**Background**

Regional fire brigades must put water on fires in tunnels, depots and gas stores where a crew can't stay near the nozzle. They need a remotely controlled tracked robot with a water cannon, which tows its own hose in and is fed by a pump outside. About 25 a year are wanted, for crews who service them in a station workshop.

**Goals**

- Throw 600 L/min with 8 bar at the robot's inlet, and change by remote control between a straight jet and a fog of 110 degrees.
- Raise the jet by remote control through at least 35 degrees, within 15 s. The water may be turned on by hand at the robot.
- Drive at 3 km/h or more, and work for 2 hours on a charge.
- Drag the hose with a pull of 300 N, also while spraying. Separately, tow a trailer with 1,000 N.
- Work by radio, and also where radio doesn't reach.
- Stop from the operator's place and at the robot, even after one fault in the stop circuit.
- Roll freely when towed home without power.
- Feed at least two accessories with 24 V.

**Constraints**

- Ready to drive, without hose and with the cannon lowered: at most 1,200 mm long, 850 mm wide and 1,200 mm high.
- Mass at most 260 kg.
- Clear rubble 100 mm high in the middle between the tracks.
- Hose coupling UNI 810 DN 70, male thread M85 x 6 on the robot. Trailer ball 50 mm.
- The pump may deliver up to 12 bar, with water from ponds and rivers.
- Protection IP65, with grit, mud and radiant heat around it.

## Design

**What the jet and the hose ask of the carrier**

The nozzle's metering ring is 274 mm2. With 7 bar left there, water leaves at √(2 × 700,000 / 1,000) = 37 m/s, and 10 kg/s × 37.4 m/s pushes back with about 375 N. At 12 bar that becomes 560 N, so I size monitor and platform for 620 N.

The robot tips about its rear rollers. At 200 kg, with the centre of mass an estimated 280 mm ahead of them, the weight holds 200 × 9.81 × 0.28 = 549 N m. The jet's worst lever is about 0.85 m, with the outlet nodded down and the platform part raised, so it takes about 317 N m. The hose pulls 0.9 m above the ground: 300 N takes 270 N m more. Tipping decides most of the layout.

**Keeping the nose down**

1. **Battery in the nose.** The 22 kg pack stands 615 mm ahead of the rear rollers and gives 133 N m. In mid-hull, 275 mm ahead of them, it would give 59.

2. **Welded steel hull, 3 mm S235.** Aluminium would be lighter, but every 10 kg saved near the centre of mass loses 27 N m. Inner plates, covers and wheels are aluminium, because the total has a limit too.

3. **Raised rear sprocket, axis at 256 mm.** On the ground it would lengthen the base by 60 mm, which I'd like. But the flange between reducer and motor reaches 117 mm below the sprocket's axis. A sprocket of this size on the ground has its axis at 118 mm, so the flange would hang 1 mm above the ground. Raised, the drive fits above a floor at 130 mm.

**Aiming without a powered water joint**

4. **The tracks aim sideways.** A turntable needs a driven swivel; 12 bar on its 50 mm bore alone pushes with 2.4 kN. Two separately driven tracks turn the robot anyway.

5. **The whole monitor tilts.** A motor at the outlet would have to turn a sealed joint under pressure. Instead, a stainless platform hinges at the rear, and a self-locking 3 kN actuator lifts it from 0 to 40 degrees.
   - Its lever is 175 mm at level and 280 mm at the top, so it gives at least 525 N m.
   - Platform and monitor, about 35 kg at 0.45 m, need 154 N m. Water and hanging hose, 15 kg taken at the tip, need 130. A jet of 620 N adds 43 with the outlet nodded up, 327 in all.
   - Its 174 mm of travel takes 12 s.

**Two drives across a narrow hull**

6. **Worm reducers, motors lengthwise.** The hull is 394 mm wide inside. Two inline drives would need 405 mm for motors and brakes alone.
   - Each 1 kW motor gives 3.2 × 30 × 0.74 = 71 N m. I rate it at 70 N m and 100 rpm.
   - The drivers' full 50 A would give 140 N m for short peaks, above the reducer's rated 120, so I limit them to 42 A, or 118 N m.
   - At the belt's cords, 91.7 mm from the axis, both tracks pull with 1,530 N. Towing needs 1,000 N, and rolling about 200 N.
   - Each output shaft runs in its own two 6206 bearings, so track pull bypasses the reducer.
   - A spring brake of 4 N m holds each motor without current.

7. **Running gear between two plates.** Three rollers and an idler a side run on axles bolted at both ends. The inner plate is 10 mm aluminium. Half of 229 kg at 2 g on one axle bends it with 168 N m; a strip 100 mm wide yields near 320. A snail cam moves the idler through 30 mm, and four bolts clamp it.

**The water's way**

8. **A ball valve, and an outlet ball on trunnions.** The valve needs a quarter turn by hand. The outlet's trunnions carry the water's thrust, so a sprung seat only has to seal and hold the angle, 12 degrees each way. At 12 bar the valve body's 13 mm wall sees 1.2 × 74 / 26 = 3.4 MPa.

9. **One cone for the fog.** Orifice, sleeve and bumper share a 110 degree cone. A small actuator slides the sleeve 15 mm forward for a jet. A strainer with 2 mm slots guards the nozzle's 2.6 mm ring.

**Power, stop and leads**

10. **48 V, 40 Ah.** The rated 2,400 W draws 50 A; at 24 V it would be 100 A and heavier cable. With the drives at work a third of the time, 2 hours take 1,600 of 1,920 Wh.

11. **A stop with two channels.** Each passes the pendant or its bridging plug, the receiver and both hull buttons, then holds its own relay. Either relay cuts contactor, brakes, driver enables and tilt. The pendant works by cable where radio doesn't reach.

12. **Leads.** Drive cables rise between battery and tray. The nozzle's lead passes the hinge in a slack loop and is clipped under the platform. Five side sockets carry 24 V; one feeds the beacon and another has a lead to the pendant socket, so three stay free.

13. **A tipping guard.** The board adds jet, slope and pull, and limits the drivers' forward current so that the sum stays under two thirds of the weight's moment. A setting for trailers counts the pull at the ball instead of at the hose. It is chosen by hand, and ends when the robot is switched off or the transmitter reads pressure.

**Making 25 a year**

- Hull, plates, covers, brackets: laser-cut and folded, with no form tools. Hands meet the edges of deck frame, track plates, inner plates, mudguards and hitches, so the flat blanks have their cut edges broken by 0.5 mm before they are folded and coated.
- Rail and platform: stainless tube, sawn, bent and welded. Hinge bores are reamed after welding.
- Wheels, hubs, shafts, water fittings: turned; valve body milled from a block.
- Elbow: sand cast in A356, because its curved waterway can't be bored.
- Bumper: rubber, moulded.
- Bought: tracks, gearmotors, bearings, actuators, battery, drivers, radio, lamps, coupling.

**Assembly and service**

1. Weld and coat the hull; bolt on inner plates, hitches and mudguards.
2. Lower in gearmotors; fit shafts, hubs and sprockets.
3. Fit tensioners, idlers and two rollers a side. Wind on each track with its idler back, then add wheel ring, rear roller and outer plate.
4. Fit tray, drivers and battery.
5. Fit panels, lids and rail, then actuator and platform. Try both stop channels from every button; contactor and both brakes must drop.
6. Try the monitor at 18 bar, bolt it on and couple the hose.

The lids come off without disturbing the rail. The battery lifts straight out with the platform raised, and a key winds the actuator by hand.

**Check against the brief**

The model that follows doesn't have the hose's tether, its switch and the ballast that goes with them, nor the switch that senses a hose on the inlet, and they hold up its release.

- Flow 600 L/min: not shown yet. The ring passes 274 × 37.4 × 0.06 = 615 L/min before the stream contracts, and the 1 bar lost before the nozzle is an estimate. Both are to be measured, and the baffle's 2.6 mm gap widened if the flow falls short.
- Jet to 110 degree fog: met in geometry; pattern to be tested.
- Elevation: met, 40 degrees in 12 s.
- Speed: met, 0.96 m/s or 3.5 km/h.
- Two hours: to be tested. On the stated duty, 320 Wh remain for lamps, radio and brakes.
- Hose pull of 300 N: met with the valve shut, **missed while spraying**. On the level, the guard allows about 205 N behind fog and 55 N behind the jet at 200 kg, or 260 and 110 at 229 kg, so a longer line is laid dry and charged in place. A tether from the hose to the rear eye bolts, 275 mm up, must take the pull off the coupling at every tilt, with a switch that lets the guard count the lower lever only while it is hooked in. At about 0.3 m, 300 N and the jet take 90 + 317 = 407 N m, just within the guard's 417 at 229 kg; at 200 kg that needs 9 kg of ballast on the front wall. That leaves 10 N m at most, on an estimated lever and centre of mass, so both must be measured before the ballast is settled.
- Towing 1,000 N: not shown yet, even on the level. Drive and hitch bear it, but at 200 kg the tracks need a grip of 1,000 / 1,962 = 0.51, which wet or muddy ground may not give; a pull test must settle whether tread or ballast has to change. The hitch sees 1,000 × 116 / 2,411 = 48 MPa at its bolts. The guard can't tell a trailer from a hose, and would hold the pull below 500 N, so it has a setting for trailers. The ball is 0.338 m up, where 1,000 N takes 338 of the 366 N m allowed at 200 kg. The 28 left bear 12 kg of drawbar load, 224 mm behind the rear rollers, if the measured centre of mass confirms them.
- Radio and cable: receiver and pendant socket provided, transmitter and pendant still to be chosen; range to be tested.
- Stop after one fault: met at the robot by the two channels, which each hull button opens. From the operator's place it depends on the transmitter and pendant, whose stops must open both channels too. If the five two-pole plugs were alike, a swap could bypass the stop. The test in step 5 would show it, but doesn't cover later repairs, so each of the five is keyed to fit only its own place on the board.
- Dead tow: met; six screws out of each wheel free its sprocket.
- Accessories: met, three free sockets for the two asked; they and the pendant share 2 × 24 − 8 = 40 W.
- Size: met, about 1,080 x 754 x 1,070 mm.
- Mass: met, as the parts add up to about 229 kg of the 260 allowed. The design figure is 200 kg, so it must be weighed; the lighter figure is the worse one for tipping.
- Clearance: met, 117 mm under the drain screw.
- Coupling and trailer ball: met, M85 x 6 male on the inlet and a 50 mm ball.
- 12 bar: sized for it, to be proved in the test at 18 bar. A jet would take 474 of the 549 N m, so from 9.2 bar the sleeve is held at fog. There the jet takes 317 × 9.2 / 8 = 365 N m, just under two thirds of the moment at 200 kg.
- Pond water: strainer fitted; it needs rinsing.
- IP65, grit and heat: to be tested.

One more weak spot: the guard can't see a dry hose, nor a charged one while the valve is shut. In the trailer setting, 1,000 N on either would take 900 N m and tip the robot, so the hose must be uncoupled before that setting is chosen. Nothing enforces this yet: the inlet needs a switch that blocks the setting while a hose is on, and release waits for that as well.

design.py (build123d, millimetres) builds the pieces and their assembly, and ends with product, the parts list, where each made piece names the folder of its shop programs. Its other words: bodies: what moves as one, the first standing still; joins: how the copies of a body hold; joints: a tree, each at 0 in the pose drawn; stops: copies that meet at the end of a range; loops: pins that close a linkage; couples: gears, screws, belts and cables; rolls: how it runs on the floor; cables: drawn only; order: each copy with the way it comes from, and how far; show: about six seconds of the product at work; along: threaded on before the wire is fixed; carries: the load of its use; yearly: how many are made in a year; spec: the ratings, loads, sizes and flows of such a product; drives: what moves each axis; tools: tool points with their payload. Part 1 of 5:

FILE: design.py
"""Tracked firefighting robot with a monitor on a tilting platform.

The nozzle and the low idlers point to -x (front); -y is the left side."""

import functools
import math

from build123d import *


SIDES = (-1, 1)  # left, right

# Hull: a welded steel tub under a flat frame
HULL_Y, HULL_T, HULL_R = 200, 3, 4  # half width, sheet, inside bend radius
FRONT, REAR, FLOOR, RIM = -412, 478, 130, 503
GLACIS = 82  # the floor rises at 45 degrees to the front wall
FRONT_SEAM, REAR_SEAM = 250, 180  # where floor and end walls meet
TAB_Y, TAB_L = 274, 32  # the wings' tabs carry the side panels
FRONT_WING, FRONT_WING_Z, FRONT_TAB_HOLES = 50, 324, (350, 478)
REAR_WING, REAR_WING_Z, REAR_HALF, REAR_TAB_HOLES = 65, 453, 238, (465, 490)
FRAME_T, RIB_X, RIB_H = 5, 140, 25
DECK = RIM + FRAME_T
DECK_LUGS, DECK_LUG = (-162, 318), (86, 16)  # two slotted lugs stand out over each side panel
OPENING_Y, OPENINGS = 168, ((-380, 40), (190, 446))
LID_T, LID_LAP, LID_GAP, GASKET_T, SPACER_D = 4, 26, 2, 3, 10  # spacers stop the foam gasket at a third of squeeze
LID_TOP = DECK + LID_GAP + LID_T
LID_SCREW_IN, LID_SIDE_SCREWS, LID_END_SCREWS = 12, ((-245, -125), (318,)), (-60, 60)
CLINCH_HOLE, WELD_NUT_HOLE = 6.4, 10.5  # for self-clinching nuts M5, and weld nuts M8 to DIN 929
REAR_PLATE, REAR_PLATE_Z, REAR_FITTING_Y = (230, 88), 370, 75
REAR_PLATE_SCREWS = [(y, z) for y in (-106, 106) for z in (-35, 35)]
HITCH_W, HITCH_T, HITCH_R, HITCH_OUT, HITCH_DROP = 270, 8, 12, 80, 82
HITCH_REAR_Z, HITCH_FRONT_Z, HITCH_BOLT_DROP, HITCH_BOLTS = 282, 342, 60, (-110, -45, 45, 110)
BALL_OUT, TOW_PIN_Y, BEAM_W, BEAM_EDGE, BEAM_T = 54, 112, 110, 28, 8
EYE_Y, EYE_Z = 172, 275
RIVETS = [(186, 325 + 19 * k) for k in range(6)]  # down the rear wall's right edge
CHARGE_AT, DRAIN_AT = (170, 388), (420, 0)  # in the front wall, and in the floor
LEDGE_T, LAMP_X, LAMP_Y, LAMP_RISE = 5, -426, 254, 71

# Side panels and mudguards follow the top run of the track
SILL_X, SILL_Z, SILL_SLOPE = -303, 320, 10
PANEL_T, THIN_R, PANEL_LIP, GUARD_T, GUARD_R = 2, 3, 22, 4, 4
GUARD_FROM, GUARD_TO, GUARD_SCREWS, GUARD_SCREW_RISE = -92, 742, (25, 350, 680), 19  # along the sill
GUARD_TAB, GUARD_TAB_SCREW = (26, 78), (52, 16)  # along the shoulder, and down the tab
STRIP, STRIP_X, STRIP_Z, STRIP_T = (362, 56), 69, 461, 3
STRIP_SCREWS = [(x, z) for x in (-173, 173) for z in (-17, 17)]
SOCKETS, PENDANT_X, KEY_X, KEY_Z = [-114 + 46 * k for k in range(5)], 136, 325, 466
LAMP_HOLE = (-272, 474)
TYPE_PLATE, TYPE_PLATE_T, TYPE_PLATE_AT = (60, 42), 1, (-288, 406)

# Running gear
TRACK_Y, TRACK_W, BELT_T, TREAD_H, LINKS, CORD = 285, 150, 16, 14, 34, 3.7  # the cords lie CORD outside the running face
LUG_W, LUG_H, LUG_ROOT, LUG_TIP = 40, 16, 28, 14  # drive lugs
IDLER_X, IDLER_R, ROLLER_R, SPROCKET_R = -396, 80, 45, 88
IDLER_Z, ROLLER_Z = IDLER_R + BELT_T + TREAD_H, ROLLER_R + BELT_T + TREAD_H
ROLLERS = (-154, 77, 308)
SPROCKET_X, SPROCKET_Z, TEETH = 368, 256, 9
INNER_T, OUTER_T, PLATE_TOP, AXLE_L, AXLE_THREAD = 10, 4, 194, 150, 27
WHEEL_W, IDLER_RIM, ROLLER_RIM, ROLLER_WAIST, BEARING_SUNK = 130, 39, 45, 22, 4
INNER_Y = HULL_Y + INNER_T  # the faces that the axles lie between
OUTER_Y = INNER_Y + AXLE_L
INNER_BOLTS = sorted([(x, 148) for x in (-290, -154, -40, 77, 200, 320)] + [(5, 208), (215, 250)])  # a row close over the floor takes the pull of the axles
SLIDE_PITCH, SLIDE_T, TENSION_TRAVEL, TENSION_BAR = 112, 4, (-12, 18), 25
CAM_X, CAM_T, CAM_RADII, CAM_SHAFT, CAM_JOURNAL, CAM_KEY = -228, 12, (32, 48), 25, 16, 8  # a snail of two half circles pushes the idler forward
LOOP_X, LOOP_IN, LOOP_SPAN, LOOP_RISE, LOOP_T, LOOP_PITCH = 10, 18, 110, 10, 3, 136  # a lashing loop on each red plate
PLATE_RIB, PLATE_RIB_AT = (470, 8, 4), (42, 97)  # along each red plate, over the rollers' bolts
GUIDE_AT, GUIDE_L, GUIDE_W, GUIDE_T, GUIDE_Y, GUIDE_SCREWS, GUIDE_SINK = 330, 200, 30, 12, 245, (-60, 60), 13.2  # along the top run

# Track drive, along its axis from the inner plate's outer face
SPIGOT_D, HOUSING_PCD, HOUSING_FLANGE, HOUSING_L = 74, 95, 12, 59
BEARINGS_AT, SEAL_AT, SEAL_D, HUB_AT, HUB_END, HUB_KEYWAY, CAP_T = (-8, 30), 48, 68, 60, 112, 18.3, 6
SEAL_LAND, HUB_LIP = 40, 56  # the hub's lip reaches into the housing, before the seal
DRUM_FROM, DRUM_WALL, TEETH_W, SPROCKET_AT, SPROCKET_T, GAP_FLANK = 22, 7, LUG_W + 4, 72, 12, 26
WHEEL_PCD, RING_D, RING_END, RING_DISH = 88, 164, 128, 14
REDUCER_W, REDUCER_SPIGOT, REDUCER_SHAFT, REDUCER_THREAD, REDUCER_RING = 103, (80, 3), 112, 14, 5  # the output face of the NMRV 063 pattern: spigot 80 h8, 8 x M8 on 95
WORM_DROP, RATIO, MOTOR_FACE, MOTOR_L, MOTOR_PCD = 63, 30, 95, 160, 130
REDUCER_Y = HULL_Y - HULL_T - REDUCER_RING - REDUCER_W / 2
KEYS_AT = (REDUCER_Y - INNER_Y, 86)
BRAKE_L, BRAKE_PCD, ENCODER_PLATE_T, ENCODER_HOLES = 42.3, 72, 3, (-24, 24)

# Electrics inside the hull
BATTERY, BATTERY_X, BATTERY_Z, BATTERY_NOTCH = (140, 280, 300), -307, 190, (40, 50)  # in the nose, against the jet; it lifts straight out ahead of the cross tube, with the platform raised
BATTERY_BAR, BATTERY_BARS, BATTERY_SCREW_Y = (20, 10), (-42, 52), 153
TRAY, TRAY_X, TRAY_Z, TRAY_T, TRAY_SCREW_X, TRAY_SCREW_Y = (310, 328), 135, 345, 3, (-135, 135), 152
DRIVER_X, DRIVER_Z, DRIVER_SCREWS = -150, 445, [(x, z) for x in (-77, 77) for z in (-32, 32)]
GLANDS = [(60, 462), (-35, LAMP_HOLE[1])]  # through each side wall, behind the battery
BOARD, BOARD_T, BOARD_AT, BOARD_RISE = (190, 100), 1.6, (55, -70), 10
BOARD_SCREWS = [(x, y) for x in (-90, -30, 30, 90) for y in (-45, 45)]
PLUGS = {"right driver": (-18, 40), "right brake": (-6, 40), "contactor": (4, 40), "tilt": (17, 40), "pattern": (42, 40), "supply": (57, 40), "right lamp": (76, 40),
         "pendant": (-78, -40), "radio": (-59, -40), "stop": (-41, -40), "left driver": (-18, -40), "left brake": (-6, -40), "sockets": (14, -40), "left lamp": (76, -40)}  # on the board; the five with two poles are keyed, each to its own place
FUSE_AT, CONTACTOR_AT, BUS_AT, CONVERTER_AT, BRANCH_AT = (-100, 110), (0, 100), (-100, 30), (95, 85), (55, 14)  # on the tray
FUSE_FEET, CONTACTOR_FEET, BUS_FEET, CONVERTER_FEET, BRANCH_FEET = [(0, -24), (0, 24)], [(0, -35), (0, 35)], [(-42, 0), (42, 0)], [(-48, 0), (48, 0)], [(-36, 0), (36, 0)]

# On the deck
BEACON_AT, BEACON_PCD = (-70, -118), 128
RADIO_AT, RADIO_FEET = (112, -98), [(x, y) for x in (-20, 20) for y in (-54, 54)]
RADIO_GROOVE, RADIO_GROOVE_DEEP = (29.6, 36.2), 2  # for an O-ring 30 x 2.5 round the radio's lead
STOP_AT, DECK_GLANDS = (345, -118), [(115, 60), (115, 120)]
FOOT_T, FOOT_BOLTS = 6, [(-22, -38), (22, -38)]
ACTUATOR_X, ACTUATOR_Z, LUG_TENON = 130, 550, (-18, 6)
ACTUATOR_IN, ACTUATOR_STROKE, EYE_W, EYE_SLOT = 315, 180, 28, 6.4
PIN_GRIP = EYE_W + 0.3

# Rail and platform, of stainless tube
POST_X, RAIL_Y, RAIL_X, RAIL_Z, RAIL_D, RAIL_R, TUBE_T = 385, 254, -315, 634, 25, 75, 2
POST, POST_CORNER, POST_HEAD, PIN_BORE, CROSS_X = 30, 2.5, 32, 16.05, -222
HINGE_Z, HINGE_D, HINGE_BOSS, BOSS_FLANGE, BOSS_BORE, TILT, TILT_MAX = 665, 32, 24, 2.5, 18, 7.5, 40
POST_TOP = HINGE_Z - POST / 2
HINGE_SHIM, HINGE_PIN = 2, 15.92  # the shims are chosen to suit the two welded frames; the pins have 0.08 of play in the pressed bushes
HINGE_HALF = RAIL_Y - POST / 2 - HINGE_SHIM - 1.3  # the bush's flange and 0.3 of play
PLATFORM_L, PLATFORM_Y, PLATFORM_D, PLATFORM_CROSS = 680, 218, 30, (-42, -142, -530)
TOP_FROM, TOP_TO, TOP_Y, TOP_T, TOP_LIP = -655, -68, 188, 3, 22
TOP = RAIL_D / 2 + TOP_T
ROD_PIN, TOP_CABLE_HOLE = (-560, -36), (-562, 64)
CLEAT_AT, CLEAT_H, CLEAT_SCREWS = (-104, 168), 16, (-9, 9)
CLIP_R, CLIP_REACH, CLIP_T, CLIPS_AT = 4.5, 11.5, 1.6, (-250, -420)  # they hold the nozzle's cable under the top

# Monitor: the valve dips toward the front, the outlet rises again
VALVE_AT, VALVE_DIP, KNEE, KNEE_ANGLE, KNEE_R, BALL_AFTER = (-274, 202), 20, 245, 27, 110, 80
VALVE_W, VALVE_FRONT, VALVE_BACK, VALVE_TOP, VALVE_BOTTOM, INLET_AT = 100, -114, 92, 80, -52, 105
WATERWAY, FLANGE, VALVE_SCREWS = 50, 92, [(-50, -9), (36, -12), (94, 13)]
PLUG_D, PORT, CAVITY, CAVITY_END, RETAINER_HEAD = 70, 42, 72, 23.5, (80, 6)  # a floating ball
SEAT_RING, SEAT_BACK, SEAT_FLOAT = 56, 33, 0.4  # its two seats, from the ball's centre
STEM_D, STEM_NECK, STEM_FLATS, TANG, TANG_FROM = 22, 18, 12, 10, 30
STEM_BUSH_D, STEM_BUSH_AT, STEM_RING, CIRCLIP_GROOVE, CIRCLIP_AT = 30, 41.5, 38.5, (31.4, 1.3), 46.6  # groove to DIN 472
SENSOR_X, SENSOR_THREAD, LEAD_HOLE = -74, 17, (20, 54)  # port M12 x 1.5 on the nozzle's side of the ball, and the hole that lets lead and water out of the pocket
GALLERY_D, GALLERY_TO, RETAINER_RINGS, TAPPING_D = 74, -60, (48, 98), 4  # the port opens into a gallery round the seat retainer, between its two O-rings
VALVE_DRAIN_X, VALVE_DRAIN_THREAD = -16, 11  # port M10 x 1 at the low end of the ball's cavity
STRAINER, STRAINER_T, STRAINER_RIM, STRAINER_SLOT, STRAINER_ROWS = (53, 16, 75), 1.5, 60, (2, 20), ((16, 32), (39, 22), (62, 12))  # a slotted cone in the inlet; each row's place and slots
FACE_GROOVE, FACE_GROOVE_DEEP = (63.8, 73.2), 2.7  # for an O-ring 66 x 3.5 in each flange
FLANGE_SCREWS = [(a, b) for a in (-37, 37) for b in (-37, 37)]
COVER_T, COVER_SCREWS = 3, [(x, y) for x in (-101, -11, 79) for y in (-38, 38)]
HANDLE_L, HANDLE_LEAN, HANDLE_W, HANDLE_T, HANDLE_TURN, HANDLE_HUB, HANDLE_SLOT, STOP_R = 190, 29, 34, 8, 90, 27, (100, 160), 82
ELBOW_D, ELBOW_BORE, ELBOW_FLANGE, SOCKET_D, SOCKET_PCD, PILOT_D, SEAT_D = 80, 58, 14, 106, 94, 81.5, 72
BALL_D, BALL_SWING, NECK_D, NOZZLE_BORE = 76, 12, 54, 46
NECK_THREAD, NECK_SPIGOT, NECK_RING, NECK_END, NECK_NUT = (34, 64), 50, 76, 81, (72, 8)  # the neck seals on its spigot, so the nozzle is locked at any angle
PIVOT_D, PIVOT_THREAD, PIVOT_FLAT, PIVOT_HEAD, PIVOT_KEY = 12, 14, 51, (19, 6), 6  # two trunnions through the ball's centre, M14 x 1.5
PIVOT_BUSH, PIVOT_FLOOR = (14, 10), 27  # their bushes in the ball
SEAT_SPRING, SEAT_SPRINGS, SEAT_SHIM = (60, 71, 0.8, 4.6), 3, (56, 1)  # nested wave springs: bore, outside, strip and the stack's working height; and the shim on each side
BARREL_FROM, BARREL_STEP, BARREL_TO, BARREL_D, SLIDE_D, BARREL_FLAT = 48, 160, 277, 84, 70, 38  # along the outlet, from the ball's centre
SPIDER_AT, SPIDER_T, SLEEVE_D, SLEEVE_TO, SLEEVE_TRAVEL, SLEEVE_FLAT, SLEEVE_SCREW = 247, 6, 92, 300, 15, 44, 182
FOG, THROAT_D, THROAT_AT, ORIFICE_TO, BAFFLE_D, BAFFLE_GAP = 55, 26, 278.6, 292, 32, 2.6  # half the angle of the widest spray, and the ring that meters it
BUMPER_FROM, BUMPER_TO, BUMPER_D, BUMPER_RIBS = 250, 305, 110, 18
PATTERN_SCREWS = [(t, y) for t in (80, 138) for y in (-12, 12)]
HOOD_FROM, HOOD_TO, HOOD_HALF, HOOD_SPACER = 14, 155, 18, 8  # the dark hood over the pattern actuator
BRACKET_T, BRACKET_R, BRACKET_AT, BRACKET_W, BRACKET_SCREWS, BRACKET_FOOT_Y, BRACKET_EAR = 5, 6.5, 72, 111, (-26, 26), 26, 36
SADDLE_AT, SADDLE_HALF, SADDLE_W, SADDLE_T, SADDLE_BOLT_Y, MONITOR_THREAD = (-500, 66), 38, 56, 3, 16, 20

COARSE = {3: 0.5, 4: 0.7, 5: 0.8, 6: 1, 8: 1.25, 10: 1.5, 12: 1.75, 16: 2}
UP, DOWN = (Align.CENTER, Align.CENTER, Align.MIN), (Align.CENTER, Align.CENTER, Align.MAX)


def sin(degrees):
    return math.sin(math.radians(degrees))


def cos(degrees):
    return math.cos(math.radians(degrees))


def tan(degrees):
    return math.tan(math.radians(degrees))


def circle_of(pcd, count, first=0):
    return [(pcd / 2 * cos(first + 360 * k / count), pcd / 2 * sin(first + 360 * k / count)) for k in range(count)]


def moved(points, by):
    return [(x + by[0], y + by[1]) for x, y in points]


# Features


def outline(*corners):
    """A face through corners (x, y); (x, y, r) is rounded, (x, y, -c) chamfered, and ("via", x, y) lies on an arc between its neighbours."""
    spots = [Vector(*c[1:3]) if c[0] == "via" else Vector(*c[:2]) for c in corners]
    ends, edges = [], []
    for k, corner in enumerate(corners):
        p, size = spots[k], corner[2] if len(corner) > 2 and corner[0] != "via" else 0
        back, on = (spots[k - 1] - p).normalized(), (spots[(k + 1) % len(spots)] - p).normalized()
        half = back.get_angle(on) / 2
        cut = size / tan(half) if size > 0 else -size
        ends.append((p + back * cut, p + on * cut))
        if size > 0:
            edges.append(Edge.make_three_point_arc(ends[k][0], p + (back + on).normalized() * (size / sin(half) - size), ends[k][1]))
        elif size:
            edges.append(Edge.make_line(*ends[k]))
    for k, corner in enumerate(corners):
        if corner[0] == "via":
            edges.append(Edge.make_three_point_arc(spots[k - 1], spots[k], spots[(k + 1) % len(spots)]))
        elif corners[k - 1][0] != "via" and (ends[k][0] - ends[k - 1][1]).length > 1e-6:
            edges.append(Edge.make_line(ends[k - 1][1], ends[k][0]))
    face = Face(Wire.combine(edges)[0])
    return face if face.normal_at().Z > 0 else -face


def oblong(x0, y0, x1, y1, r=0):
    return outline((x0, y0, r), (x1, y0, r), (x1, y1, r), (x0, y1, r))


def slab(face, thickness, on=Plane.XY, mode=Mode.ADD):
    extrude(on * face, amount=thickness, dir=on.z_dir, mode=mode)


def turn(*corners, mode=Mode.ADD):
    """Revolves corners (radius, z) about Z."""
    revolve(Plane.XZ * outline(*corners), Axis.Z, mode=mode)


def holes(points, d, depth, on=Plane.XY):
    """Holes from the plane along its normal."""
    with Locations(*[on.location * Pos(x, y) for x, y in points]):
        Cylinder(d / 2, depth, align=UP, mode=Mode.SUBTRACT)


def tapped(points, d, depth, on=Plane.XY):
    """Blind metric threads from the plane along its normal, drilled three pitches deeper."""
    holes(points, d, depth, on)
    holes(points, d - COARSE[d], depth + 3 * COARSE[d], on)


def edge_of(on, start, end):
    """The edge of a sheet that lies on that plane: X runs along it, and Y, to its left, points away from the sheet."""
    a, b = on.from_local_coords(start), on.from_local_coords(end)
    return Plane(a, b - a, on.z_dir)


def flange(edge, width, angle, leg, t, r, tip=0):
    """A bend at the edge, toward its normal if the angle is positive, and a leg: a length, or a face. Gives the plane of the leg's far edge, or of its root."""
    way = 1 if angle > 0 else -1
    axis = Axis(edge.from_local_coords((0, 0, t + r if angle > 0 else -r)), edge.x_dir * way)
    section = Face(Wire.make_polygon([edge.from_local_coords(p) for p in ((0, 0, 0), (width, 0, 0), (width, 0, t), (0, 0, t))]))
    revolve(section, axis, abs(angle))
    root = Plane(axis.position + (edge.origin - axis.position).rotate(Axis((0, 0, 0), axis.direction), abs(angle)), edge.x_dir, edge.z_dir.rotate(Axis((0, 0, 0), axis.direction), abs(angle)))
    if isinstance(leg, Face):
        slab(leg, t, root)
        return root
    slab(outline((0, 0), (width, 0), (width, leg, tip), (0, leg, tip)), t, root)
    return Plane(root.from_local_coords((0, leg)), root.x_dir, root.z_dir)


def other_hand(part):
    with BuildPart() as twin:
        add(part)
        mirror(about=Plane.XZ, mode=Mode.REPLACE)
    return twin.part


def side_plane(y):
    """Drawn as seen from the left: X is x, Y is z; the normal points to -y."""
    return Plane((0, y, 0), (1, 0, 0), (0, -1, 0))


# Hull

INSIDE_Y, FLOOR_TOP, HULL_BEND = HULL_Y - HULL_T, FLOOR + HULL_T, HULL_R + HULL_T
FRONT_WING_L, REAR_WING_L = (TAB_Y - HULL_Y - HULL_BEND) / cos(FRONT_WING), (TAB_Y - REAR_HALF - HULL_BEND) / cos(REAR_WING)
FRONT_TAB_X, REAR_TAB_X = FRONT + HULL_BEND + FRONT_WING_L * sin(FRONT_WING), REAR - HULL_BEND - REAR_WING_L * sin(REAR_WING)
TAB_HOLE = TAB_L - 13
PANEL_SCREWS = [(FRONT_TAB_X + TAB_HOLE, z) for z in FRONT_TAB_HOLES] + [(REAR_TAB_X - TAB_HOLE, z) for z in REAR_TAB_HOLES]
HOUSING_SCREWS = circle_of(HOUSING_PCD, 8)
RAIL_FEET = [(x, s) for x in (RAIL_X, POST_X) for s in SIDES]
FOOT_HOLES = [(x + a, s * (RAIL_Y + b)) for x, s in RAIL_FEET for a, b in FOOT_BOLTS]


def on_sill(along, above=0):
    return SILL_X + along * cos(SILL_SLOPE) - above * sin(SILL_SLOPE), SILL_Z + along * sin(SILL_SLOPE) + above * cos(SILL_SLOPE)


SHOULDER_BEND = 55
SHOULDER = Location(on_sill(GUARD_TO, -GUARD_T - GUARD_R), SILL_SLOPE - SHOULDER_BEND)  # about the axis of the mudguard's first bend
GUARD_HOLES = [on_sill(a, GUARD_SCREW_RISE) for a in GUARD_SCREWS] + [tuple((SHOULDER * Pos(GUARD_TAB_SCREW[0], -GUARD_TAB_SCREW[1])).position)[:2]]


def make_hull_floor():
    back = HULL_BEND * tan(22.5)
    nose, tail, floor = FRONT + GLACIS + back, REAR - HULL_BEND, Plane.XY.offset(FLOOR)
    with BuildPart() as hull:
        slab(oblong(nose, -HULL_Y, tail, HULL_Y), HULL_T, floor)
        glacis = flange(edge_of(floor, (nose, -HULL_Y), (nose, HULL_Y)), 2 * HULL_Y, 45, GLACIS / sin(45) - 2 * back, HULL_T, HULL_R)
        flange(glacis, 2 * HULL_Y, 45, FRONT_SEAM - FLOOR - GLACIS - back, HULL_T, HULL_R)
        flange(edge_of(floor, (tail, HULL_Y), (tail, -HULL_Y)), 2 * HULL_Y, 90, REAR_SEAM - FLOOR - HULL_BEND, HULL_T, HULL_R)
        holes([DRAIN_AT], WELD_NUT_HOLE, HULL_T, floor)
    return hull.part


def make_hull_side():
    inset = HULL_T * tan(22.5)
    with BuildPart() as side:
        slab(outline((FRONT + HULL_T, RIM), (FRONT + HULL_T, FLOOR + GLACIS + inset, HULL_R), (FRONT + GLACIS + inset, FLOOR_TOP, HULL_R), (REAR - HULL_T, FLOOR_TOP, HULL_R), (REAR - HULL_T, RIM)), HULL_T)
        holes([(SPROCKET_X, SPROCKET_Z)], SPIGOT_D + 0.5, HULL_T)
        holes(moved(HOUSING_SCREWS, (SPROCKET_X, SPROCKET_Z)), 9, HULL_T)
        holes(INNER_BOLTS, 11, HULL_T)
        holes(GLANDS, 20.5, HULL_T)
        holes(GUARD_HOLES + moved(DRIVER_SCREWS, (DRIVER_X, DRIVER_Z)), CLINCH_HOLE, HULL_T)
    return side.part


def wings(half, low, angle, length, tab_holes):
    """A wing at each side of an end wall, with a tab whose clinch nuts take the side panel."""
    for s in SIDES:
        start, end = (RIM, low)[::s]
        wing = flange(edge_of(Plane.XY, (s * half, start), (s * half, end)), RIM - low, angle, length, HULL_T, HULL_R)
        tab = flange(wing, RIM - low, 90 - angle, TAB_L, HULL_T, HULL_R, tip=3)
        holes([(abs(z - start), TAB_HOLE - TAB_L) for z in tab_holes], CLINCH_HOLE, HULL_T, tab)


def make_front_wall():
    with BuildPart() as wall:
        slab(oblong(-HULL_Y, FRONT_SEAM, HULL_Y, RIM), HULL_T)
        wings(HULL_Y, FRONT_WING_Z, FRONT_WING, FRONT_WING_L, FRONT_TAB_HOLES)
        holes([(y, HITCH_FRONT_Z - HITCH_BOLT_DROP) for y in HITCH_BOLTS], 11, HULL_T)
        holes([CHARGE_AT], 25.5, HULL_T)
    return wall.part


def make_rear_wall():
    half = [(HULL_Y, REAR_SEAM), (HULL_Y, REAR_WING_Z - 38), (REAR_HALF, REAR_WING_Z), (REAR_HALF, RIM)]
    with BuildPart() as wall:
        slab(outline(*half, *[(-y, z) for y, z in half[::-1]]), HULL_T)
        wings(REAR_HALF, REAR_WING_Z, REAR_WING, REAR_WING_L, REAR_TAB_HOLES)
        holes([(REAR_FITTING_Y, REAR_PLATE_Z)], 25.5, HULL_T)
        holes([(-REAR_FITTING_Y, REAR_PLATE_Z)], 22.3, HULL_T)
        holes([(-y, z) for y, z in RIVETS], 4.1, HULL_T)
        holes(moved(REAR_PLATE_SCREWS, (0, REAR_PLATE_Z)), CLINCH_HOLE, HULL_T)
        holes([(y, HITCH_REAR_Z - HITCH_BOLT_DROP) for y in HITCH_BOLTS] + [(s * EYE_Y, EYE_Z) for s in SIDES], 11, HULL_T)
    return wall.part


def deck_outline():
    edge, (long, out) = TAB_Y + PANEL_T, DECK_LUG
    lugs = [c for x in DECK_LUGS for c in ((x - long / 2, edge, 3), (x - long / 2, edge + out, 8), (x + long / 2, edge + out, 8), (x + long / 2, edge, 3))]
    half = [(FRONT, HULL_Y + 4, 8), (FRONT_TAB_X - 4, edge, 8), *lugs, (REAR_TAB_X + 3, edge, 8), (REAR, REAR_HALF + 5, 8)]
    return outline(*half, *[(x, -y, r) for x, y, r in half[::-1]])


def opening(k, grown=0):
    x0, x1 = OPENINGS[k]
    return oblong(x0 - grown, -OPENING_Y - grown, x1 + grown, OPENING_Y + grown, 15)


def lid_screws(k):
    out = LID_LAP - LID_SCREW_IN
    ends, side = (OPENINGS[k][0] - out, OPENINGS[k][1] + out), OPENING_Y + out
    return [(x, s * side) for x in ends + LID_SIDE_SCREWS[k] for s in SIDES] + [(x, y) for x in ends for y in LID_END_SCREWS]


LID_SCREWS = lid_screws(0) + lid_screws(1)
RADIO_SCREWS, BEACON_SCREWS = moved(RADIO_FEET, RADIO_AT), circle_of(BEACON_PCD, 3, 90)


def make_deck_frame():
    """Rail, actuator and radio stand on it, so that both lids come off by themselves."""
    with BuildPart() as frame:
        slab(deck_outline(), FRAME_T)
        for k in range(2):
            slab(opening(k), FRAME_T, mode=Mode.SUBTRACT)
        slab(oblong(ACTUATOR_X + LUG_TENON[0] - 0.25, -FOOT_T / 2 - 0.25, ACTUATOR_X + LUG_TENON[1] + 0.25, FOOT_T / 2 + 0.25), FRAME_T, mode=Mode.SUBTRACT)
        with BuildSketch():
            with Locations(*[(x, s * (TAB_Y + PANEL_T + DECK_LUG[1] / 2 - 1)) for x in DECK_LUGS for s in SIDES]):
                SlotOverall(DECK_LUG[0] - 24, 6)
        extrude(amount=FRAME_T, mode=Mode.SUBTRACT)
        holes(LID_SCREWS + RADIO_SCREWS, CLINCH_HOLE, FRAME_T)
        holes(FOOT_HOLES, WELD_NUT_HOLE, FRAME_T)
        holes(DECK_GLANDS, 20.5, FRAME_T)
        holes([RADIO_AT], 18, FRAME_T)
    return frame.part


def make_deck_rib():  # under the actuator's lug
    with BuildPart() as rib:
        slab(oblong(-INSIDE_Y, -RIB_H, INSIDE_Y, 0), FRAME_T)
    return rib.part


def lid_gasket(k):
    with BuildPart() as gasket:
        slab(opening(k, LID_LAP), GASKET_T)
        slab(opening(k), GASKET_T, mode=Mode.SUBTRACT)
        holes(lid_screws(k), SPACER_D, GASKET_T)
    return gasket.part


def make_front_gasket():
    return lid_gasket(0)


def make_rear_gasket():
    return lid_gasket(1)


def make_front_lid():  # battery, fuse, tray and gearmotors come out here
    with BuildPart() as lid:
        slab(opening(0, LID_LAP), LID_T)
        holes(lid_screws(0), 5.5, LID_T)
        holes(moved(BEACON_SCREWS, BEACON_AT), CLINCH_HOLE, LID_T)
    return lid.part


def make_rear_lid():  # over the board's plugs
    with BuildPart() as lid:
        slab(opening(1, LID_LAP), LID_T)
        holes(lid_screws(1), 5.5, LID_T)
        holes([STOP_AT], 22.3, LID_T)
    return lid.part


def make_lamp_ledge():
    wing = (FRONT + HULL_BEND * (1 - cos(FRONT_WING)), HULL_Y + HULL_BEND * sin(FRONT_WING))
    root = [(wing[0] + a * sin(FRONT_WING), wing[1] + a * cos(FRONT_WING)) for a in (6, 80)]
    with BuildPart() as ledge:
        slab(outline(*root, (LAMP_X + 30, LAMP_Y + 26, 20), (LAMP_X - 52, LAMP_Y + 14, 10), (LAMP_X - 52, LAMP_Y - 14, 10), (LAMP_X - 10, LAMP_Y - 34, 20)), LEDGE_T)
        holes([(LAMP_X, LAMP_Y)], 9, LEDGE_T)
    return ledge.part


def make_tray_ledge():
    ear = [(TRAY[0] / 2 - 52, INSIDE_Y - 20, 6), (TRAY[0] / 2 - 36, TRAY_SCREW_Y - 12, 8), (TRAY[0] / 2, TRAY_SCREW_Y - 12, 8), (TRAY[0] / 2, INSIDE_Y)]
    with BuildPart() as ledge:
        slab(outline(*ear, *[(-c[0], *c[1:]) for c in ear[::-1]]), LEDGE_T)
        holes([(x, TRAY_SCREW_Y) for x in TRAY_SCREW_X], 5, LEDGE_T)
    return ledge.part


def make_battery_bar():  # from side to side, where it also braces the hull behind the idlers
    with BuildPart() as bar:
        Box(2 * INSIDE_Y, *BATTERY_BAR, align=UP)
        holes([(s * BATTERY_SCREW_Y, 0) for s in SIDES], 8, BATTERY_BAR[1])
    return bar.part


def make_hull_beam():  # behind each hitch, from side to side
    with BuildPart() as beam:
        slab(oblong(-INSIDE_Y, -BEAM_EDGE, INSIDE_Y, BEAM_W - BEAM_EDGE), BEAM_T)
        holes([(y, 0) for y in HITCH_BOLTS], 11, BEAM_T)
    return beam.part


def make_tray():
    with BuildPart() as tray:
        slab(oblong(-TRAY[0] / 2, -TRAY[1] / 2, TRAY[0] / 2, TRAY[1] / 2, 8), TRAY_T)
        holes([(x, s * TRAY_SCREW_Y) for x in TRAY_SCREW_X for s in SIDES], 5.5, TRAY_T)
        holes(moved(BOARD_SCREWS, BOARD_AT), 3, TRAY_T)
        holes(TRAY_UNIT_SCREWS, CLINCH_HOLE, TRAY_T)
    return tray.part


TRAY_UNIT_SCREWS = moved(FUSE_FEET, FUSE_AT) + moved(CONTACTOR_FEET, CONTACTOR_AT) + moved(BUS_FEET, BUS_AT) + moved(CONVERTER_FEET, CONVERTER_AT) + moved(BRANCH_FEET, BRANCH_AT)


def make_control_board():
    with BuildPart() as board:
        Box(*BOARD, BOARD_T, align=UP)
        holes(BOARD_SCREWS, 3.2, BOARD_T)
    return board.part


# Covers


def side_panel(sockets):
    """The left panel, about its outer face: a wedge with a stiffening flange above and below."""
    bend, face = THIN_R + PANEL_T, side_plane(PANEL_T)
    x0, x1, top = FRONT_TAB_X - 2, REAR_TAB_X + 2, RIM - 0.5 - bend
    low = [on_sill((x - SILL_X) / cos(SILL_SLOPE), bend + 0.5) for x in (x0, FRONT_TAB_X + TAB_L + 6, REAR_TAB_X - TAB_L - 6, x1)]
    with BuildPart() as panel:
        slab(outline(low[0], low[3], (low[3][0], top), (low[0][0], top)), PANEL_T, face)
        flange(edge_of(face, (low[1][0], top), (low[2][0], top)), low[2][0] - low[1][0], -90, PANEL_LIP, PANEL_T, THIN_R, tip=3)
        flange(edge_of(face, low[2], low[1]), math.dist(low[1], low[2]), -90, PANEL_LIP, PANEL_T, THIN_R, tip=3)
        holes(PANEL_SCREWS, 5.5, PANEL_T, face)
        holes([LAMP_HOLE], 9.5, PANEL_T, face)
        if sockets:
            slab(oblong(STRIP_X - 160, STRIP_Z - 20, STRIP_X + 160, STRIP_Z + 20, 6), PANEL_T, face, Mode.SUBTRACT)
            holes(moved(STRIP_SCREWS, (STRIP_X, STRIP_Z)), 4.5, PANEL_T, face)
            holes([(KEY_X, KEY_Z)], 20.5, PANEL_T, face)
    return panel.part


def make_left_panel():
    return side_panel(True)


def make_right_panel():
    return other_hand(side_panel(False))


@functools.cache
def make_right_mudguard():
    """About the sill, X along it: floor of the side bay, wall flange, skirt, and the flap behind the sprocket, whose tab is screwed to the hull."""
    sheet, bend = Plane.XY.offset(-GUARD_T), GUARD_R + GUARD_T
    inner, outer, wide = HULL_Y + bend, TAB_Y + PANEL_T, TRACK_Y + TRACK_W / 2 - HULL_Y - bend
    wall_from, wall_to = GUARD_FROM + 25, GUARD_TO - 35
    with BuildPart() as guard:
        slab(oblong(GUARD_FROM, inner, GUARD_TO, outer), GUARD_T, sheet)
        wall = flange(edge_of(sheet, (wall_to, inner), (wall_from, inner)), wall_to - wall_from, 90, 28, GUARD_T, GUARD_R, tip=4)
        holes([(wall_to - a, GUARD_SCREW_RISE - GUARD_R - 28) for a in GUARD_SCREWS], 6, GUARD_T, wall)
        skirt = GUARD_TO - GUARD_FROM - 6
        flange(edge_of(sheet, (GUARD_FROM, outer), (GUARD_TO - 6, outer)), skirt, -50, outline((0, 0), (skirt, 0), (skirt, 42, 8), (12, 42, 8)), GUARD_T, GUARD_R)
        root = outer - inner
        shoulder = flange(edge_of(sheet, (GUARD_TO, outer), (GUARD_TO, inner)), root, -SHOULDER_BEND, outline((0, 0), (root, 0), (root, 96), (root - wide, 96), (root - wide, 78, 10), (0, 12, 6)), GUARD_T, GUARD_R)
        tab = flange(edge_of(shoulder, (root, GUARD_TAB[1]), (root, GUARD_TAB[0])), GUARD_TAB[1] - GUARD_TAB[0], -90, 28, GUARD_T, GUARD_R, tip=6)
        holes([(GUARD_TAB[1] - GUARD_TAB_SCREW[0], GUARD_TAB_SCREW[1] - 28)], 6, GUARD_T, tab)
        flap = flange(edge_of(shoulder, (root - wide, 96), (root, 96)), wide, -30, 76, GUARD_T, GUARD_R)
        flap = flange(flap, wide, -15, 64, GUARD_T, GUARD_R)
        flange(flap, wide, 45, 22, GUARD_T, GUARD_R, tip=10)
    return guard.part


def make_left_mudguard():
    return other_hand(make_right_mudguard())


def cover_plate(size, thickness, r, screws, d):
    slab(oblong(-size[0] / 2, -size[1] / 2, size[0] / 2, size[1] / 2, r), thickness)
    holes(screws, d, thickness)


def make_socket_strip():
    with BuildPart() as strip:
        cover_plate(STRIP, STRIP_T, 4, STRIP_SCREWS, 4.5)
        holes([(x, 0) for x in SOCKETS], 20.5, STRIP_T)
        holes([(PENDANT_X, 0)], 25.5, STRIP_T)
    return strip.part


def make_type_plate():
    with BuildPart() as plate:
        slab(oblong(-TYPE_PLATE[0] / 2, -TYPE_PLATE[1] / 2, TYPE_PLATE[0] / 2, TYPE_PLATE[1] / 2, 3), TYPE_PLATE_T)
    return plate.part


def make_rear_plate():
    with BuildPart() as plate:
        cover_plate(REAR_PLATE, PANEL_T, 5, REAR_PLATE_SCREWS, 5.5)
        holes([(-REAR_FITTING_Y, 0)], 25.5, PANEL_T)
        holes([(REAR_FITTING_Y, 0)], 22.3, PANEL_T)
    return plate.part


def make_hitch():
    """An angle about its top outer corner; X points away from the wall."""
    bend, shelf, half = HITCH_R + HITCH_T, Plane.XY.offset(-HITCH_T), HITCH_W / 2
    with BuildPart() as hitch:
        slab(outline((bend, -half), (HITCH_OUT, -half, 18), (HITCH_OUT, half, 18), (bend, half)), HITCH_T, shelf)
        leg = flange(edge_of(shelf, (bend, -half), (bend, half)), HITCH_W, -90, HITCH_DROP - bend, HITCH_T, HITCH_R, tip=12)
        holes([(half + y, HITCH_BOLT_DROP - HITCH_DROP) for y in HITCH_BOLTS], 11, HITCH_T, leg)
        holes([(BALL_OUT, 0)], 17, HITCH_T, shelf)
        holes([(BALL_OUT, s * TOW_PIN_Y) for s in SIDES], 13, HITCH_T, shelf)
    return hitch.part


# Running gear

WHEELS = [(IDLER_X, IDLER_Z, IDLER_R), (ROLLERS[-1], ROLLER_Z, ROLLER_R), (SPROCKET_X, SPROCKET_Z, SPROCKET_R)]  # the track bends round these
RUNS = [math.degrees(math.atan2(b[1] - a[1], b[0] - a[0]) - math.acos((a[2] - b[2]) / math.dist(a[:2], b[:2]))) % 360 for a, b in zip(WHEELS, WHEELS[1:] + WHEELS[:1])]  # each straight run's outward normal
TOP_RUN = RUNS[2] - 90  # its slope


def on_wheel(k, angle, out):
    x, z, r = WHEELS[k % 3]
    return x + (r + out) * cos(angle), z + (r + out) * sin(angle)


def on_top_run(along, out):
    x, z = on_wheel(0, RUNS[2], out)
    return x + along * cos(TOP_RUN), z + along * sin(TOP_RUN)


def track_loop(out):
    """All that lies within the line so far outside the track's running face."""
    wraps = [(RUNS[k - 1], RUNS[k - 1] + (RUNS[k] - RUNS[k - 1]) % 360) for k in range(3)]
    return outline(*[c for k, (a, b) in enumerate(wraps) for c in (on_wheel(k, a, out), ("via", *on_wheel(k, (a + b) / 2, out)), on_wheel(k, b, out))])


def track_stations(phase):
    """A place on the running face for each link, Y pointing outward; at phase 0 a link lies straight behind the sprocket's axis."""
    legs = []
    for k in (2, 0, 1):
        sweep, run = (RUNS[k] - RUNS[k - 1]) % 360, math.dist(on_wheel(k, RUNS[k], 0), on_wheel(k + 1, RUNS[k], 0))
        legs += [(math.radians(sweep) * (WHEELS[k][2] + CORD), k, RUNS[k - 1], sweep, 0), (run, k, RUNS[k], 0, run)]
    length, places = sum(leg[0] for leg in legs), []
    for link in range(LINKS):
        s = (math.radians(360 - RUNS[1]) * (SPROCKET_R + CORD) + (link + phase) * length / LINKS) % length
        for size, k, start, sweep, run in legs:
            if 0 <= s < size:
                angle = start + sweep * s / size
                places.append(Pos(*on_wheel(k, angle, 0)) * Rot(0, 0, angle - 90) * Pos(-run * s / size, 0))
            s -= size
    return places


def make_track():
    crest = BELT_T + TREAD_H
    with BuildPart() as track:
        for s, phase in zip(SIDES, (0, 0.5)):  # two staggered rows of tread bars
            with BuildSketch() as bars:
                with Locations(*track_stations(phase)):
                    add(outline((-19, BELT_T - 4), (19, BELT_T - 4), (13, crest + 1), (-13, crest + 1)))
                add(track_loop(crest), mode=Mode.INTERSECT)
            extrude(bars.sketch, amount=TRACK_W / 2, dir=(0, 0, s))
        with BuildSketch() as belt:
            add(track_loop(BELT_T))
            add(track_loop(0), mode=Mode.SUBTRACT)
        extrude(belt.sketch, amount=TRACK_W / 2, both=True)
        with BuildSketch() as lugs:
            with Locations(*track_stations(0)):
                add(outline((-LUG_ROOT / 2, 1), (-LUG_TIP / 2, -LUG_H), (LUG_TIP / 2, -LUG_H), (LUG_ROOT / 2, 1)))
        extrude(lugs.sketch, amount=LUG_W / 2, both=True)
    return track.part


TEETH_FROM, TEETH_TO = (TRACK_Y - INNER_Y + s * TEETH_W / 2 for s in SIDES)


def tooth_gap():
    """The room for one drive lug, along X and on past the rim."""
    root, half, out = SPROCKET_R - LUG_H - 2, LUG_TIP / 2 + 1, SPROCKET_R + 20
    wide = half + (out - root) * tan(GAP_FLANK)
    return outline((root, -half, 5.5), (out, -wide), (out, wide), (root, half, 5.5))


def make_sprocket():
    """A drum whose teeth push on the whole width of the lugs: 1.4 MPa if one lug takes the rated torque. Drum and wheel ring carry the belt on both sides of them."""
    web, inside = SPROCKET_AT + SPROCKET_T, SPROCKET_R - DRUM_WALL
    with BuildPart() as sprocket:
        turn((inside, DRUM_FROM, -1), (SPROCKET_R, DRUM_FROM, -2), (SPROCKET_R, TEETH_TO, -1), (60, TEETH_TO, -0.5), (60, web), (28.1, web, -0.5), (28.1, SPROCKET_AT, -0.8),
             (62, SPROCKET_AT, 2), (62, TEETH_FROM - 5), (inside, TEETH_FROM - 5, 2))
        with BuildSketch(Plane.XY.offset(TEETH_FROM)) as gaps:
            with PolarLocations(0, TEETH):
                add(tooth_gap())
        extrude(gaps.sketch, amount=TEETH_W, mode=Mode.SUBTRACT)
        holes(circle_of(WHEEL_PCD, 6), 9, web)
    return sprocket.part


def tension_cuts(thickness, on):
    """Slots for the idler's slide, the bearing of the tension shaft, and the rollers' bolt holes."""
    with BuildSketch(on) as slots:
        with Locations(*[(IDLER_X + x + sum(TENSION_TRAVEL) / 2, IDLER_Z) for x in (0, SLIDE_PITCH)]):
            SlotCenterToCenter(TENSION_TRAVEL[1] - TENSION_TRAVEL[0], 11)
    extrude(slots.sketch, amount=thickness, dir=on.z_dir, mode=Mode.SUBTRACT)
    holes([(CAM_X, IDLER_Z)], CAM_JOURNAL + 0.5, thickness, on)
    holes([(x, ROLLER_Z) for x in ROLLERS], 10.5, thickness, on)


@functools.cache
def make_left_inner_plate():
    """It carries the axles. Half the robot's weight at 2 g on one wheel bends it with 170 N m; a strip 100 wide yields at 320."""
    face, r, leg = side_plane(0), 2 * INNER_T, 30
    edge = lambda along: on_top_run(along, -(GUIDE_T + INNER_T + r))
    with BuildPart() as plate:
        slab(outline((*edge(-36), 12), (IDLER_X - 42, IDLER_Z - 26, 12), (ROLLERS[0] - 90, ROLLER_Z - 24, 20), (ROLLERS[-1] + 26, ROLLER_Z - 24, 20), (SPROCKET_X + 72, SPROCKET_Z - 34, 30),
                     (*on_top_run(845, -20), 40), (*on_top_run(720, -20), 30), (*edge(680), 30)), INNER_T, face)
        shelf = flange(edge_of(face, edge(GUIDE_AT), edge(GUIDE_AT + GUIDE_L)), GUIDE_L, 90, leg, INNER_T, r, tip=6)
        holes([(GUIDE_L / 2 + a, GUIDE_Y - INNER_Y - r - leg) for a in GUIDE_SCREWS], 5, INNER_T, shelf)
        tension_cuts(INNER_T, face)
        holes([(SPROCKET_X, SPROCKET_Z)], SPIGOT_D + 0.4, INNER_T, face)
        holes(moved(HOUSING_SCREWS, (SPROCKET_X, SPROCKET_Z)), 9, INNER_T, face)
        holes(INNER_BOLTS, 11, INNER_T, face)
        for x in ROLLERS[:-1]:  # these let the mud out
            slab(oblong(x + 75, 84, x + 156, 112, 12), INNER_T, face, Mode.SUBTRACT)
    return plate.part


def make_right_inner_plate():
    return other_hand(make_left_inner_plate())


@functools.cache
def make_left_track_plate():
    """The red plate, about its inner face: a truss of windows under a folded top."""
    face, sole, low, high = side_plane(0), ROLLER_Z - 15, 108, 166
    top = [(-445, 143), (-234, PLATE_TOP), (183, PLATE_TOP), (318, 130)]
    ears = [c for x in ROLLERS[1::-1] for c in ((x + 30, sole, 10), (x + 14, sole - 8, 10), (x - 14, sole - 8, 10), (x - 30, sole, 10))]
    windows = [[(-192, low), (-134, low), (-192, high)], [(-172, high), (-76, high), (-122, low + 4)], [(-106, low), (-6, low), (-56, high)], [(-36, high), (60, high), (12, low)],
               [(30, low), (130, low), (80, high)], [(100, high), (172, high), (147, low + 4)], [(166, low), (238, low), (190, high - 8)]]
    with BuildPart() as plate:
        slab(outline(*top, (ROLLERS[2] + 26, sole - 8, 18), (ROLLERS[2] - 14, sole - 8, 10), (ROLLERS[2] - 30, sole, 10), *ears, (-250, sole, 40), (-456, 90, 16)), OUTER_T, face)
        for a, b in zip(top, top[1:]):
            run = math.dist(a, b)
            start = (a[0] + (b[0] - a[0]) * 3 / run, a[1] + (b[1] - a[1]) * 3 / run)
            fold = flange(edge_of(face, start, b), run - 6, -90, 27, OUTER_T, 5, tip=4)
            if a[1] == b[1]:
                holes([(LOOP_X + s * LOOP_PITCH / 2 - start[0], LOOP_IN - 5 - 27) for s in SIDES], 5, OUTER_T, fold)
        for window in windows:
            slab(outline(*[(*p, 4) for p in window]), OUTER_T, face, Mode.SUBTRACT)
        tension_cuts(OUTER_T, face)
    return plate.part


def make_right_track_plate():
    return other_hand(make_left_track_plate())


def make_plate_rib():
    with BuildPart() as rib:
        Box(*PLATE_RIB, align=UP)
    return rib.part


def make_slide_plate():
    with BuildPart() as slide:
        slab(oblong(-22, -17, SLIDE_PITCH + 18, 17, 10), SLIDE_T)
        holes([(0, 0), (SLIDE_PITCH, 0)], 10.5, SLIDE_T)
    return slide.part


def both_ends(half):
    return Plane.XY.offset(-half), Plane((0, 0, half), (1, 0, 0), (0, 0, -1))

def make_tension_bar():
    with BuildPart() as bar:
        Box(TENSION_BAR, TENSION_BAR, AXLE_L)
        for end in both_ends(AXLE_L / 2):
            tapped([(0, 0)], 10, AXLE_THREAD, end)
    return bar.part


CAM_THROW = (CAM_RADII[1] - CAM_RADII[0]) / 2
CAM_SET = math.degrees(math.acos((CAM_X - IDLER_X - SLIDE_PITCH - TENSION_BAR / 2 - CAM_RADII[1]) / CAM_THROW))  # where it bears on the tension bar
CAM_END = AXLE_L / 2 + 17


def make_tension_cam():
    small, large = CAM_RADII
    with BuildPart() as cam:
        slab(outline((CAM_THROW - small, 0), ("via", CAM_THROW, -small), (CAM_THROW + small, 0), ("via", -CAM_THROW, large), (-CAM_THROW - large, 0)), CAM_T)
        holes([(0, 0)], CAM_SHAFT + 0.3, CAM_T)
    return cam.part


def make_tension_shaft():
    """A hexagon key turns it from outside the red plate, with 30 N m for 1 kN in the track; its nut holds it while the slide's bolts are tightened."""
    half, r, journal = AXLE_L / 2, CAM_SHAFT / 2, CAM_JOURNAL / 2
    with BuildPart() as shaft:
        turn((0, 1 - half - INNER_T), (journal, 1 - half - INNER_T, -1), (journal, 0.3 - half), (r, 0.3 - half, -0.5), (r, half, -0.5), (journal, half), (journal, CAM_END, -1.3), (0, CAM_END))
        holes([(0, 0)], CAM_KEY, 13, both_ends(CAM_END)[1])
        hexagon(CAM_KEY + 0.1, CAM_END - 10, CAM_END, Mode.SUBTRACT)
    return shaft.part


def make_track_guide():
    half = GUIDE_L / 2
    with BuildPart() as guide:
        slab(outline((-half, 0), (half, 0), (half - GUIDE_T, GUIDE_T), (GUIDE_T - half, GUIDE_T)), GUIDE_W, side_plane(GUIDE_W / 2))
        with Locations(*[(x, 0, GUIDE_T) for x in GUIDE_SCREWS]):
            CounterSinkHole(2.75, GUIDE_SINK / 2, counter_sink_angle=90)
    return guide.part


SEAT, AXLE_END = WHEEL_W / 2 - BEARING_SUNK - 14, AXLE_L / 2 - 0.3  # the shoulders for the two 6204 bearings; the axle stops short, so that its bolts clamp the spacers


def spool(half):
    """A wheel from half its section, from the groove for the drive lugs out to the end face. Its bearing seats are P7, and still grip 55 K warmer."""
    half = [*half, (46.97 / 2, WHEEL_W / 2, -0.8), (46.97 / 2, SEAT), (16, SEAT)]
    turn(*half, *[(c[0], -c[1], *c[2:]) for c in half[::-1]])


def make_roller():
    with BuildPart() as roller:
        spool([(ROLLER_WAIST, LUG_W / 2 + 1.5), (ROLLER_R, LUG_W / 2 + 1.5), (ROLLER_R, ROLLER_RIM, -2), (29, ROLLER_RIM, 3), (29, WHEEL_W / 2, -1)])
    return roller.part


def make_idler():
    with BuildPart() as idler:
        spool([(IDLER_R - LUG_H - 2, LUG_W / 2 + 1.5), (IDLER_R, LUG_W / 2 + 1.5), (IDLER_R, IDLER_RIM, -1.5), (32, IDLER_RIM, 5), (32, WHEEL_W / 2, -1)])
    return idler.part


def make_axle():
    with BuildPart() as axle:
        turn((0, -AXLE_END), (10, -AXLE_END, -1), (10, -SEAT), (12.5, -SEAT), (12.5, SEAT), (10, SEAT), (10, AXLE_END, -1), (0, AXLE_END))
        for end in both_ends(AXLE_END):
            tapped([(0, 0)], 10, AXLE_THREAD, end)
    return axle.part


def make_axle_spacer():
    """Its rim runs in the wheel's bore with 0.5 of gap, over a ring of grease, and keeps grit off the bearing's seal. It also gives the axle a wide foot."""
    length = AXLE_L / 2 - SEAT - 14
    with BuildPart() as spacer:
        turn((10.1, 0, -0.4), (13.5, 0), (13.5, 1), (23, 1, -0.4), (23, length, -0.4), (10.1, length, -0.4))
    return spacer.part


# Track drive


def make_bearing_housing():  # two 6206 bearings and a 40 x 68 seal, each on a shoulder
    spigot, seat = 1 - INNER_T - HULL_T, 61.98 / 2
    with BuildPart() as housing:
        turn((seat, spigot, -0.8), (SPIGOT_D / 2 - 0.03, spigot, -1), (SPIGOT_D / 2 - 0.03, 0), (57, 0, -0.5), (57, HOUSING_FLANGE, -1), (39, HOUSING_FLANGE, 1.5), (39, HOUSING_L, -1), (SEAL_D / 2, HOUSING_L, -1),
             (SEAL_D / 2, SEAL_AT), (seat, SEAL_AT, -0.5), (seat, BEARINGS_AT[1]), (27.5, BEARINGS_AT[1]), (27.5, BEARINGS_AT[0] + 16), (seat, BEARINGS_AT[0] + 16))
        holes(HOUSING_SCREWS, 9, HOUSING_FLANGE)
    return housing.part


def make_reducer_ring():  # takes the reducer's spigot, and keeps the motor's flange off the wall
    with BuildPart() as ring:
        Cylinder(57, REDUCER_RING, align=UP)
        holes([(0, 0)], REDUCER_SPIGOT[0] + 0.4, REDUCER_RING)
        holes(HOUSING_SCREWS, 8.5, REDUCER_RING)
    return ring.part


SHAFT_FROM, SHAFT_TO, SHAFT_STEP = -110, HUB_END - 2, BEARINGS_AT[0] - 4.5
KEYS = ((12.5, 50), (15, 40))  # the shaft's radius and the key's length, in the reducer and in the hub
SHAFT_GROUND = ((24.96, SHAFT_FROM, SHAFT_STEP), (30.01, SHAFT_STEP, BEARINGS_AT[1] + 16), (SEAL_LAND, SEAL_AT - 1, HUB_AT), (29.96, HUB_AT, SHAFT_TO))  # for reducer, bearings, seal and hub


def make_output_shaft(stock=0):  # keyways to DIN 6885, groove to DIN 471, the seal's lead-in to DIN 3760
    """Stainless, with a hard land for the seal; stock is what the lathe leaves on the land and the seats, which are ground."""
    clip, collar, nose = BEARINGS_AT[0], BEARINGS_AT[1] + 16, SEAL_LAND / 2 - 1.6
    inner, seat, land, outer = (d / 2 + stock for d, _, _ in SHAFT_GROUND)
    with BuildPart() as shaft:
        turn((0, SHAFT_FROM), (inner, SHAFT_FROM, -1 - stock), (inner, SHAFT_STEP), (seat, SHAFT_STEP, -0.8 - stock), (seat, clip - 1.6), (14.3, clip - 1.6), (14.3, clip), (seat, clip), (seat, collar), (18.5, collar),
             (18.5, SEAL_AT - 1), (land, SEAL_AT - 1, -0.5 - stock), (land, HUB_AT - (land - nose) / tan(20)), (nose, HUB_AT), (outer, HUB_AT), (outer, SHAFT_TO, -1 - stock), (0, SHAFT_TO))
        for z, (r, length) in zip(KEYS_AT, KEYS):
            with BuildSketch(Plane.YZ.offset(r - 4)):
                with Locations((0, z)):
                    SlotOverall(length, 8, rotation=90)
            extrude(amount=5, mode=Mode.SUBTRACT)
        tapped([(0, 0)], 10, AXLE_THREAD, both_ends(SHAFT_TO)[1])
    return shaft.part


def make_hub():
    """With the six wheel screws out, sprocket and ring turn freely on it under the cap, and a dead robot can be towed.
    Its lip runs in the housing with 0.5 of gap, over a ring of grease, and keeps grit off the seal."""
    inner, outer = SEAL_LAND / 2 + 1, SEAL_D / 2 - 0.5
    with BuildPart() as hub:
        turn((15, HUB_AT, -0.8), (inner, HUB_AT), (inner, HUB_LIP, -0.5), (outer, HUB_LIP, -0.5), (outer, HUB_AT), (53, HUB_AT, -1), (53, SPROCKET_AT, -0.5), (28, SPROCKET_AT), (28, HUB_END, -1), (15, HUB_END, -0.8))
        slab(oblong(0, -4, HUB_KEYWAY, 4), HUB_END, mode=Mode.SUBTRACT)
        holes(circle_of(WHEEL_PCD, 6), 8, SPROCKET_AT)
    return hub.part


def make_wheel_ring():
    seat, floor, back = SPROCKET_AT + SPROCKET_T, RING_END - RING_DISH, TEETH_TO + 1
    with BuildPart() as ring:
        turn((28.1, seat, -0.8), (53, seat, -0.5), (53, back, 2), (SPROCKET_R, back, -1), (SPROCKET_R, RING_END, RING_D / 2 - SPROCKET_R), (RING_D / 2 - 13, RING_END), (56, floor), (34, floor), (34, HUB_END - 0.5), (28.1, HUB_END - 0.5))
        holes(circle_of(WHEEL_PCD, 6), 9, RING_END)
    return ring.part


def make_hub_cap():
    with BuildPart() as cap:
        turn((5.5, 0), (32, 0, -0.5), (32, CAP_T, -2), (5.5, CAP_T))
    return cap.part


BRAKE_SCREWS = circle_of(BRAKE_PCD, 3, 90)


def make_encoder_plate():
    with BuildPart() as plate:
        Cylinder(43, ENCODER_PLATE_T, align=UP)
        holes([(0, 0)], 14, ENCODER_PLATE_T)
        holes(BRAKE_SCREWS, 4.5, ENCODER_PLATE_T)
        holes([(x, 0) for x in ENCODER_HOLES], 3, ENCODER_PLATE_T)
    return plate.part


# Rail and platform; tubes lie along X


def tube(d, x0, x1):
    with BuildSketch(Plane.YZ.offset(x0)) as section:
        Circle(d / 2)
        Circle(d / 2 - TUBE_T, mode=Mode.SUBTRACT)
    extrude(section.sketch, amount=x1 - x0)


def cope(places, d):
    """Fishmouths for tubes that cross along Z."""
    holes([(x, 0) for x in places], d, 2 * d, Plane.XY.offset(-d))


def mitre(x, way):
    """Cuts the end at 45 degrees, long on the +Z side."""
    slab(outline((x - 20 * way, -20), (x + 20 * way, 20), (x + 40 * way, 20), (x + 40 * way, -20)), 40, side_plane(20), Mode.SUBTRACT)


RAIL_RISE, RAIL_RUN = RAIL_Z - DECK - FOOT_T, POST_X - POST / 2 - RAIL_X


def make_side_rail():
    with BuildPart() as rail:
        with BuildLine(Plane.XZ) as path:
            FilletPolyline((0, 0), (0, RAIL_RISE), (RAIL_RUN, RAIL_RISE), radius=RAIL_R)
        with BuildSketch():
            Circle(RAIL_D / 2)
            Circle(RAIL_D / 2 - TUBE_T, mode=Mode.SUBTRACT)
        sweep(path=path.line)
    return rail.part


def make_post():
    with BuildPart() as post:
        with BuildSketch():
            RectangleRounded(POST, POST, POST_CORNER)
            RectangleRounded(POST - 2 * TUBE_T, POST - 2 * TUBE_T, POST_CORNER - TUBE_T, mode=Mode.SUBTRACT)
        extrude(amount=POST_TOP - DECK - FOOT_T)
    return post.part


def make_post_head():
    with BuildPart() as head:
        Box(POST, POST, POST_HEAD, align=UP)
        holes([(0, POST / 2)], PIN_BORE, POST, side_plane(POST / 2))
        holes([(0, 0)], 6, POST_HEAD - POST / 2, both_ends(POST_HEAD)[1])  # for the pin's set screw
    return head.part


def make_rail_foot():
    with BuildPart() as foot:
        slab(outline((-21, 21, 6), (21, 21, 6), (37, -52, 10), (-37, -52, 10)), FOOT_T)
        holes(FOOT_BOLTS, 9, FOOT_T)
        holes([(0, 0)], 7, FOOT_T)  # drains and vents the leg
    return foot.part


def make_rear_cross_tube():
    with BuildPart() as cross:
        tube(RAIL_D, POST / 2 - RAIL_Y, RAIL_Y - POST / 2)
    return cross.part
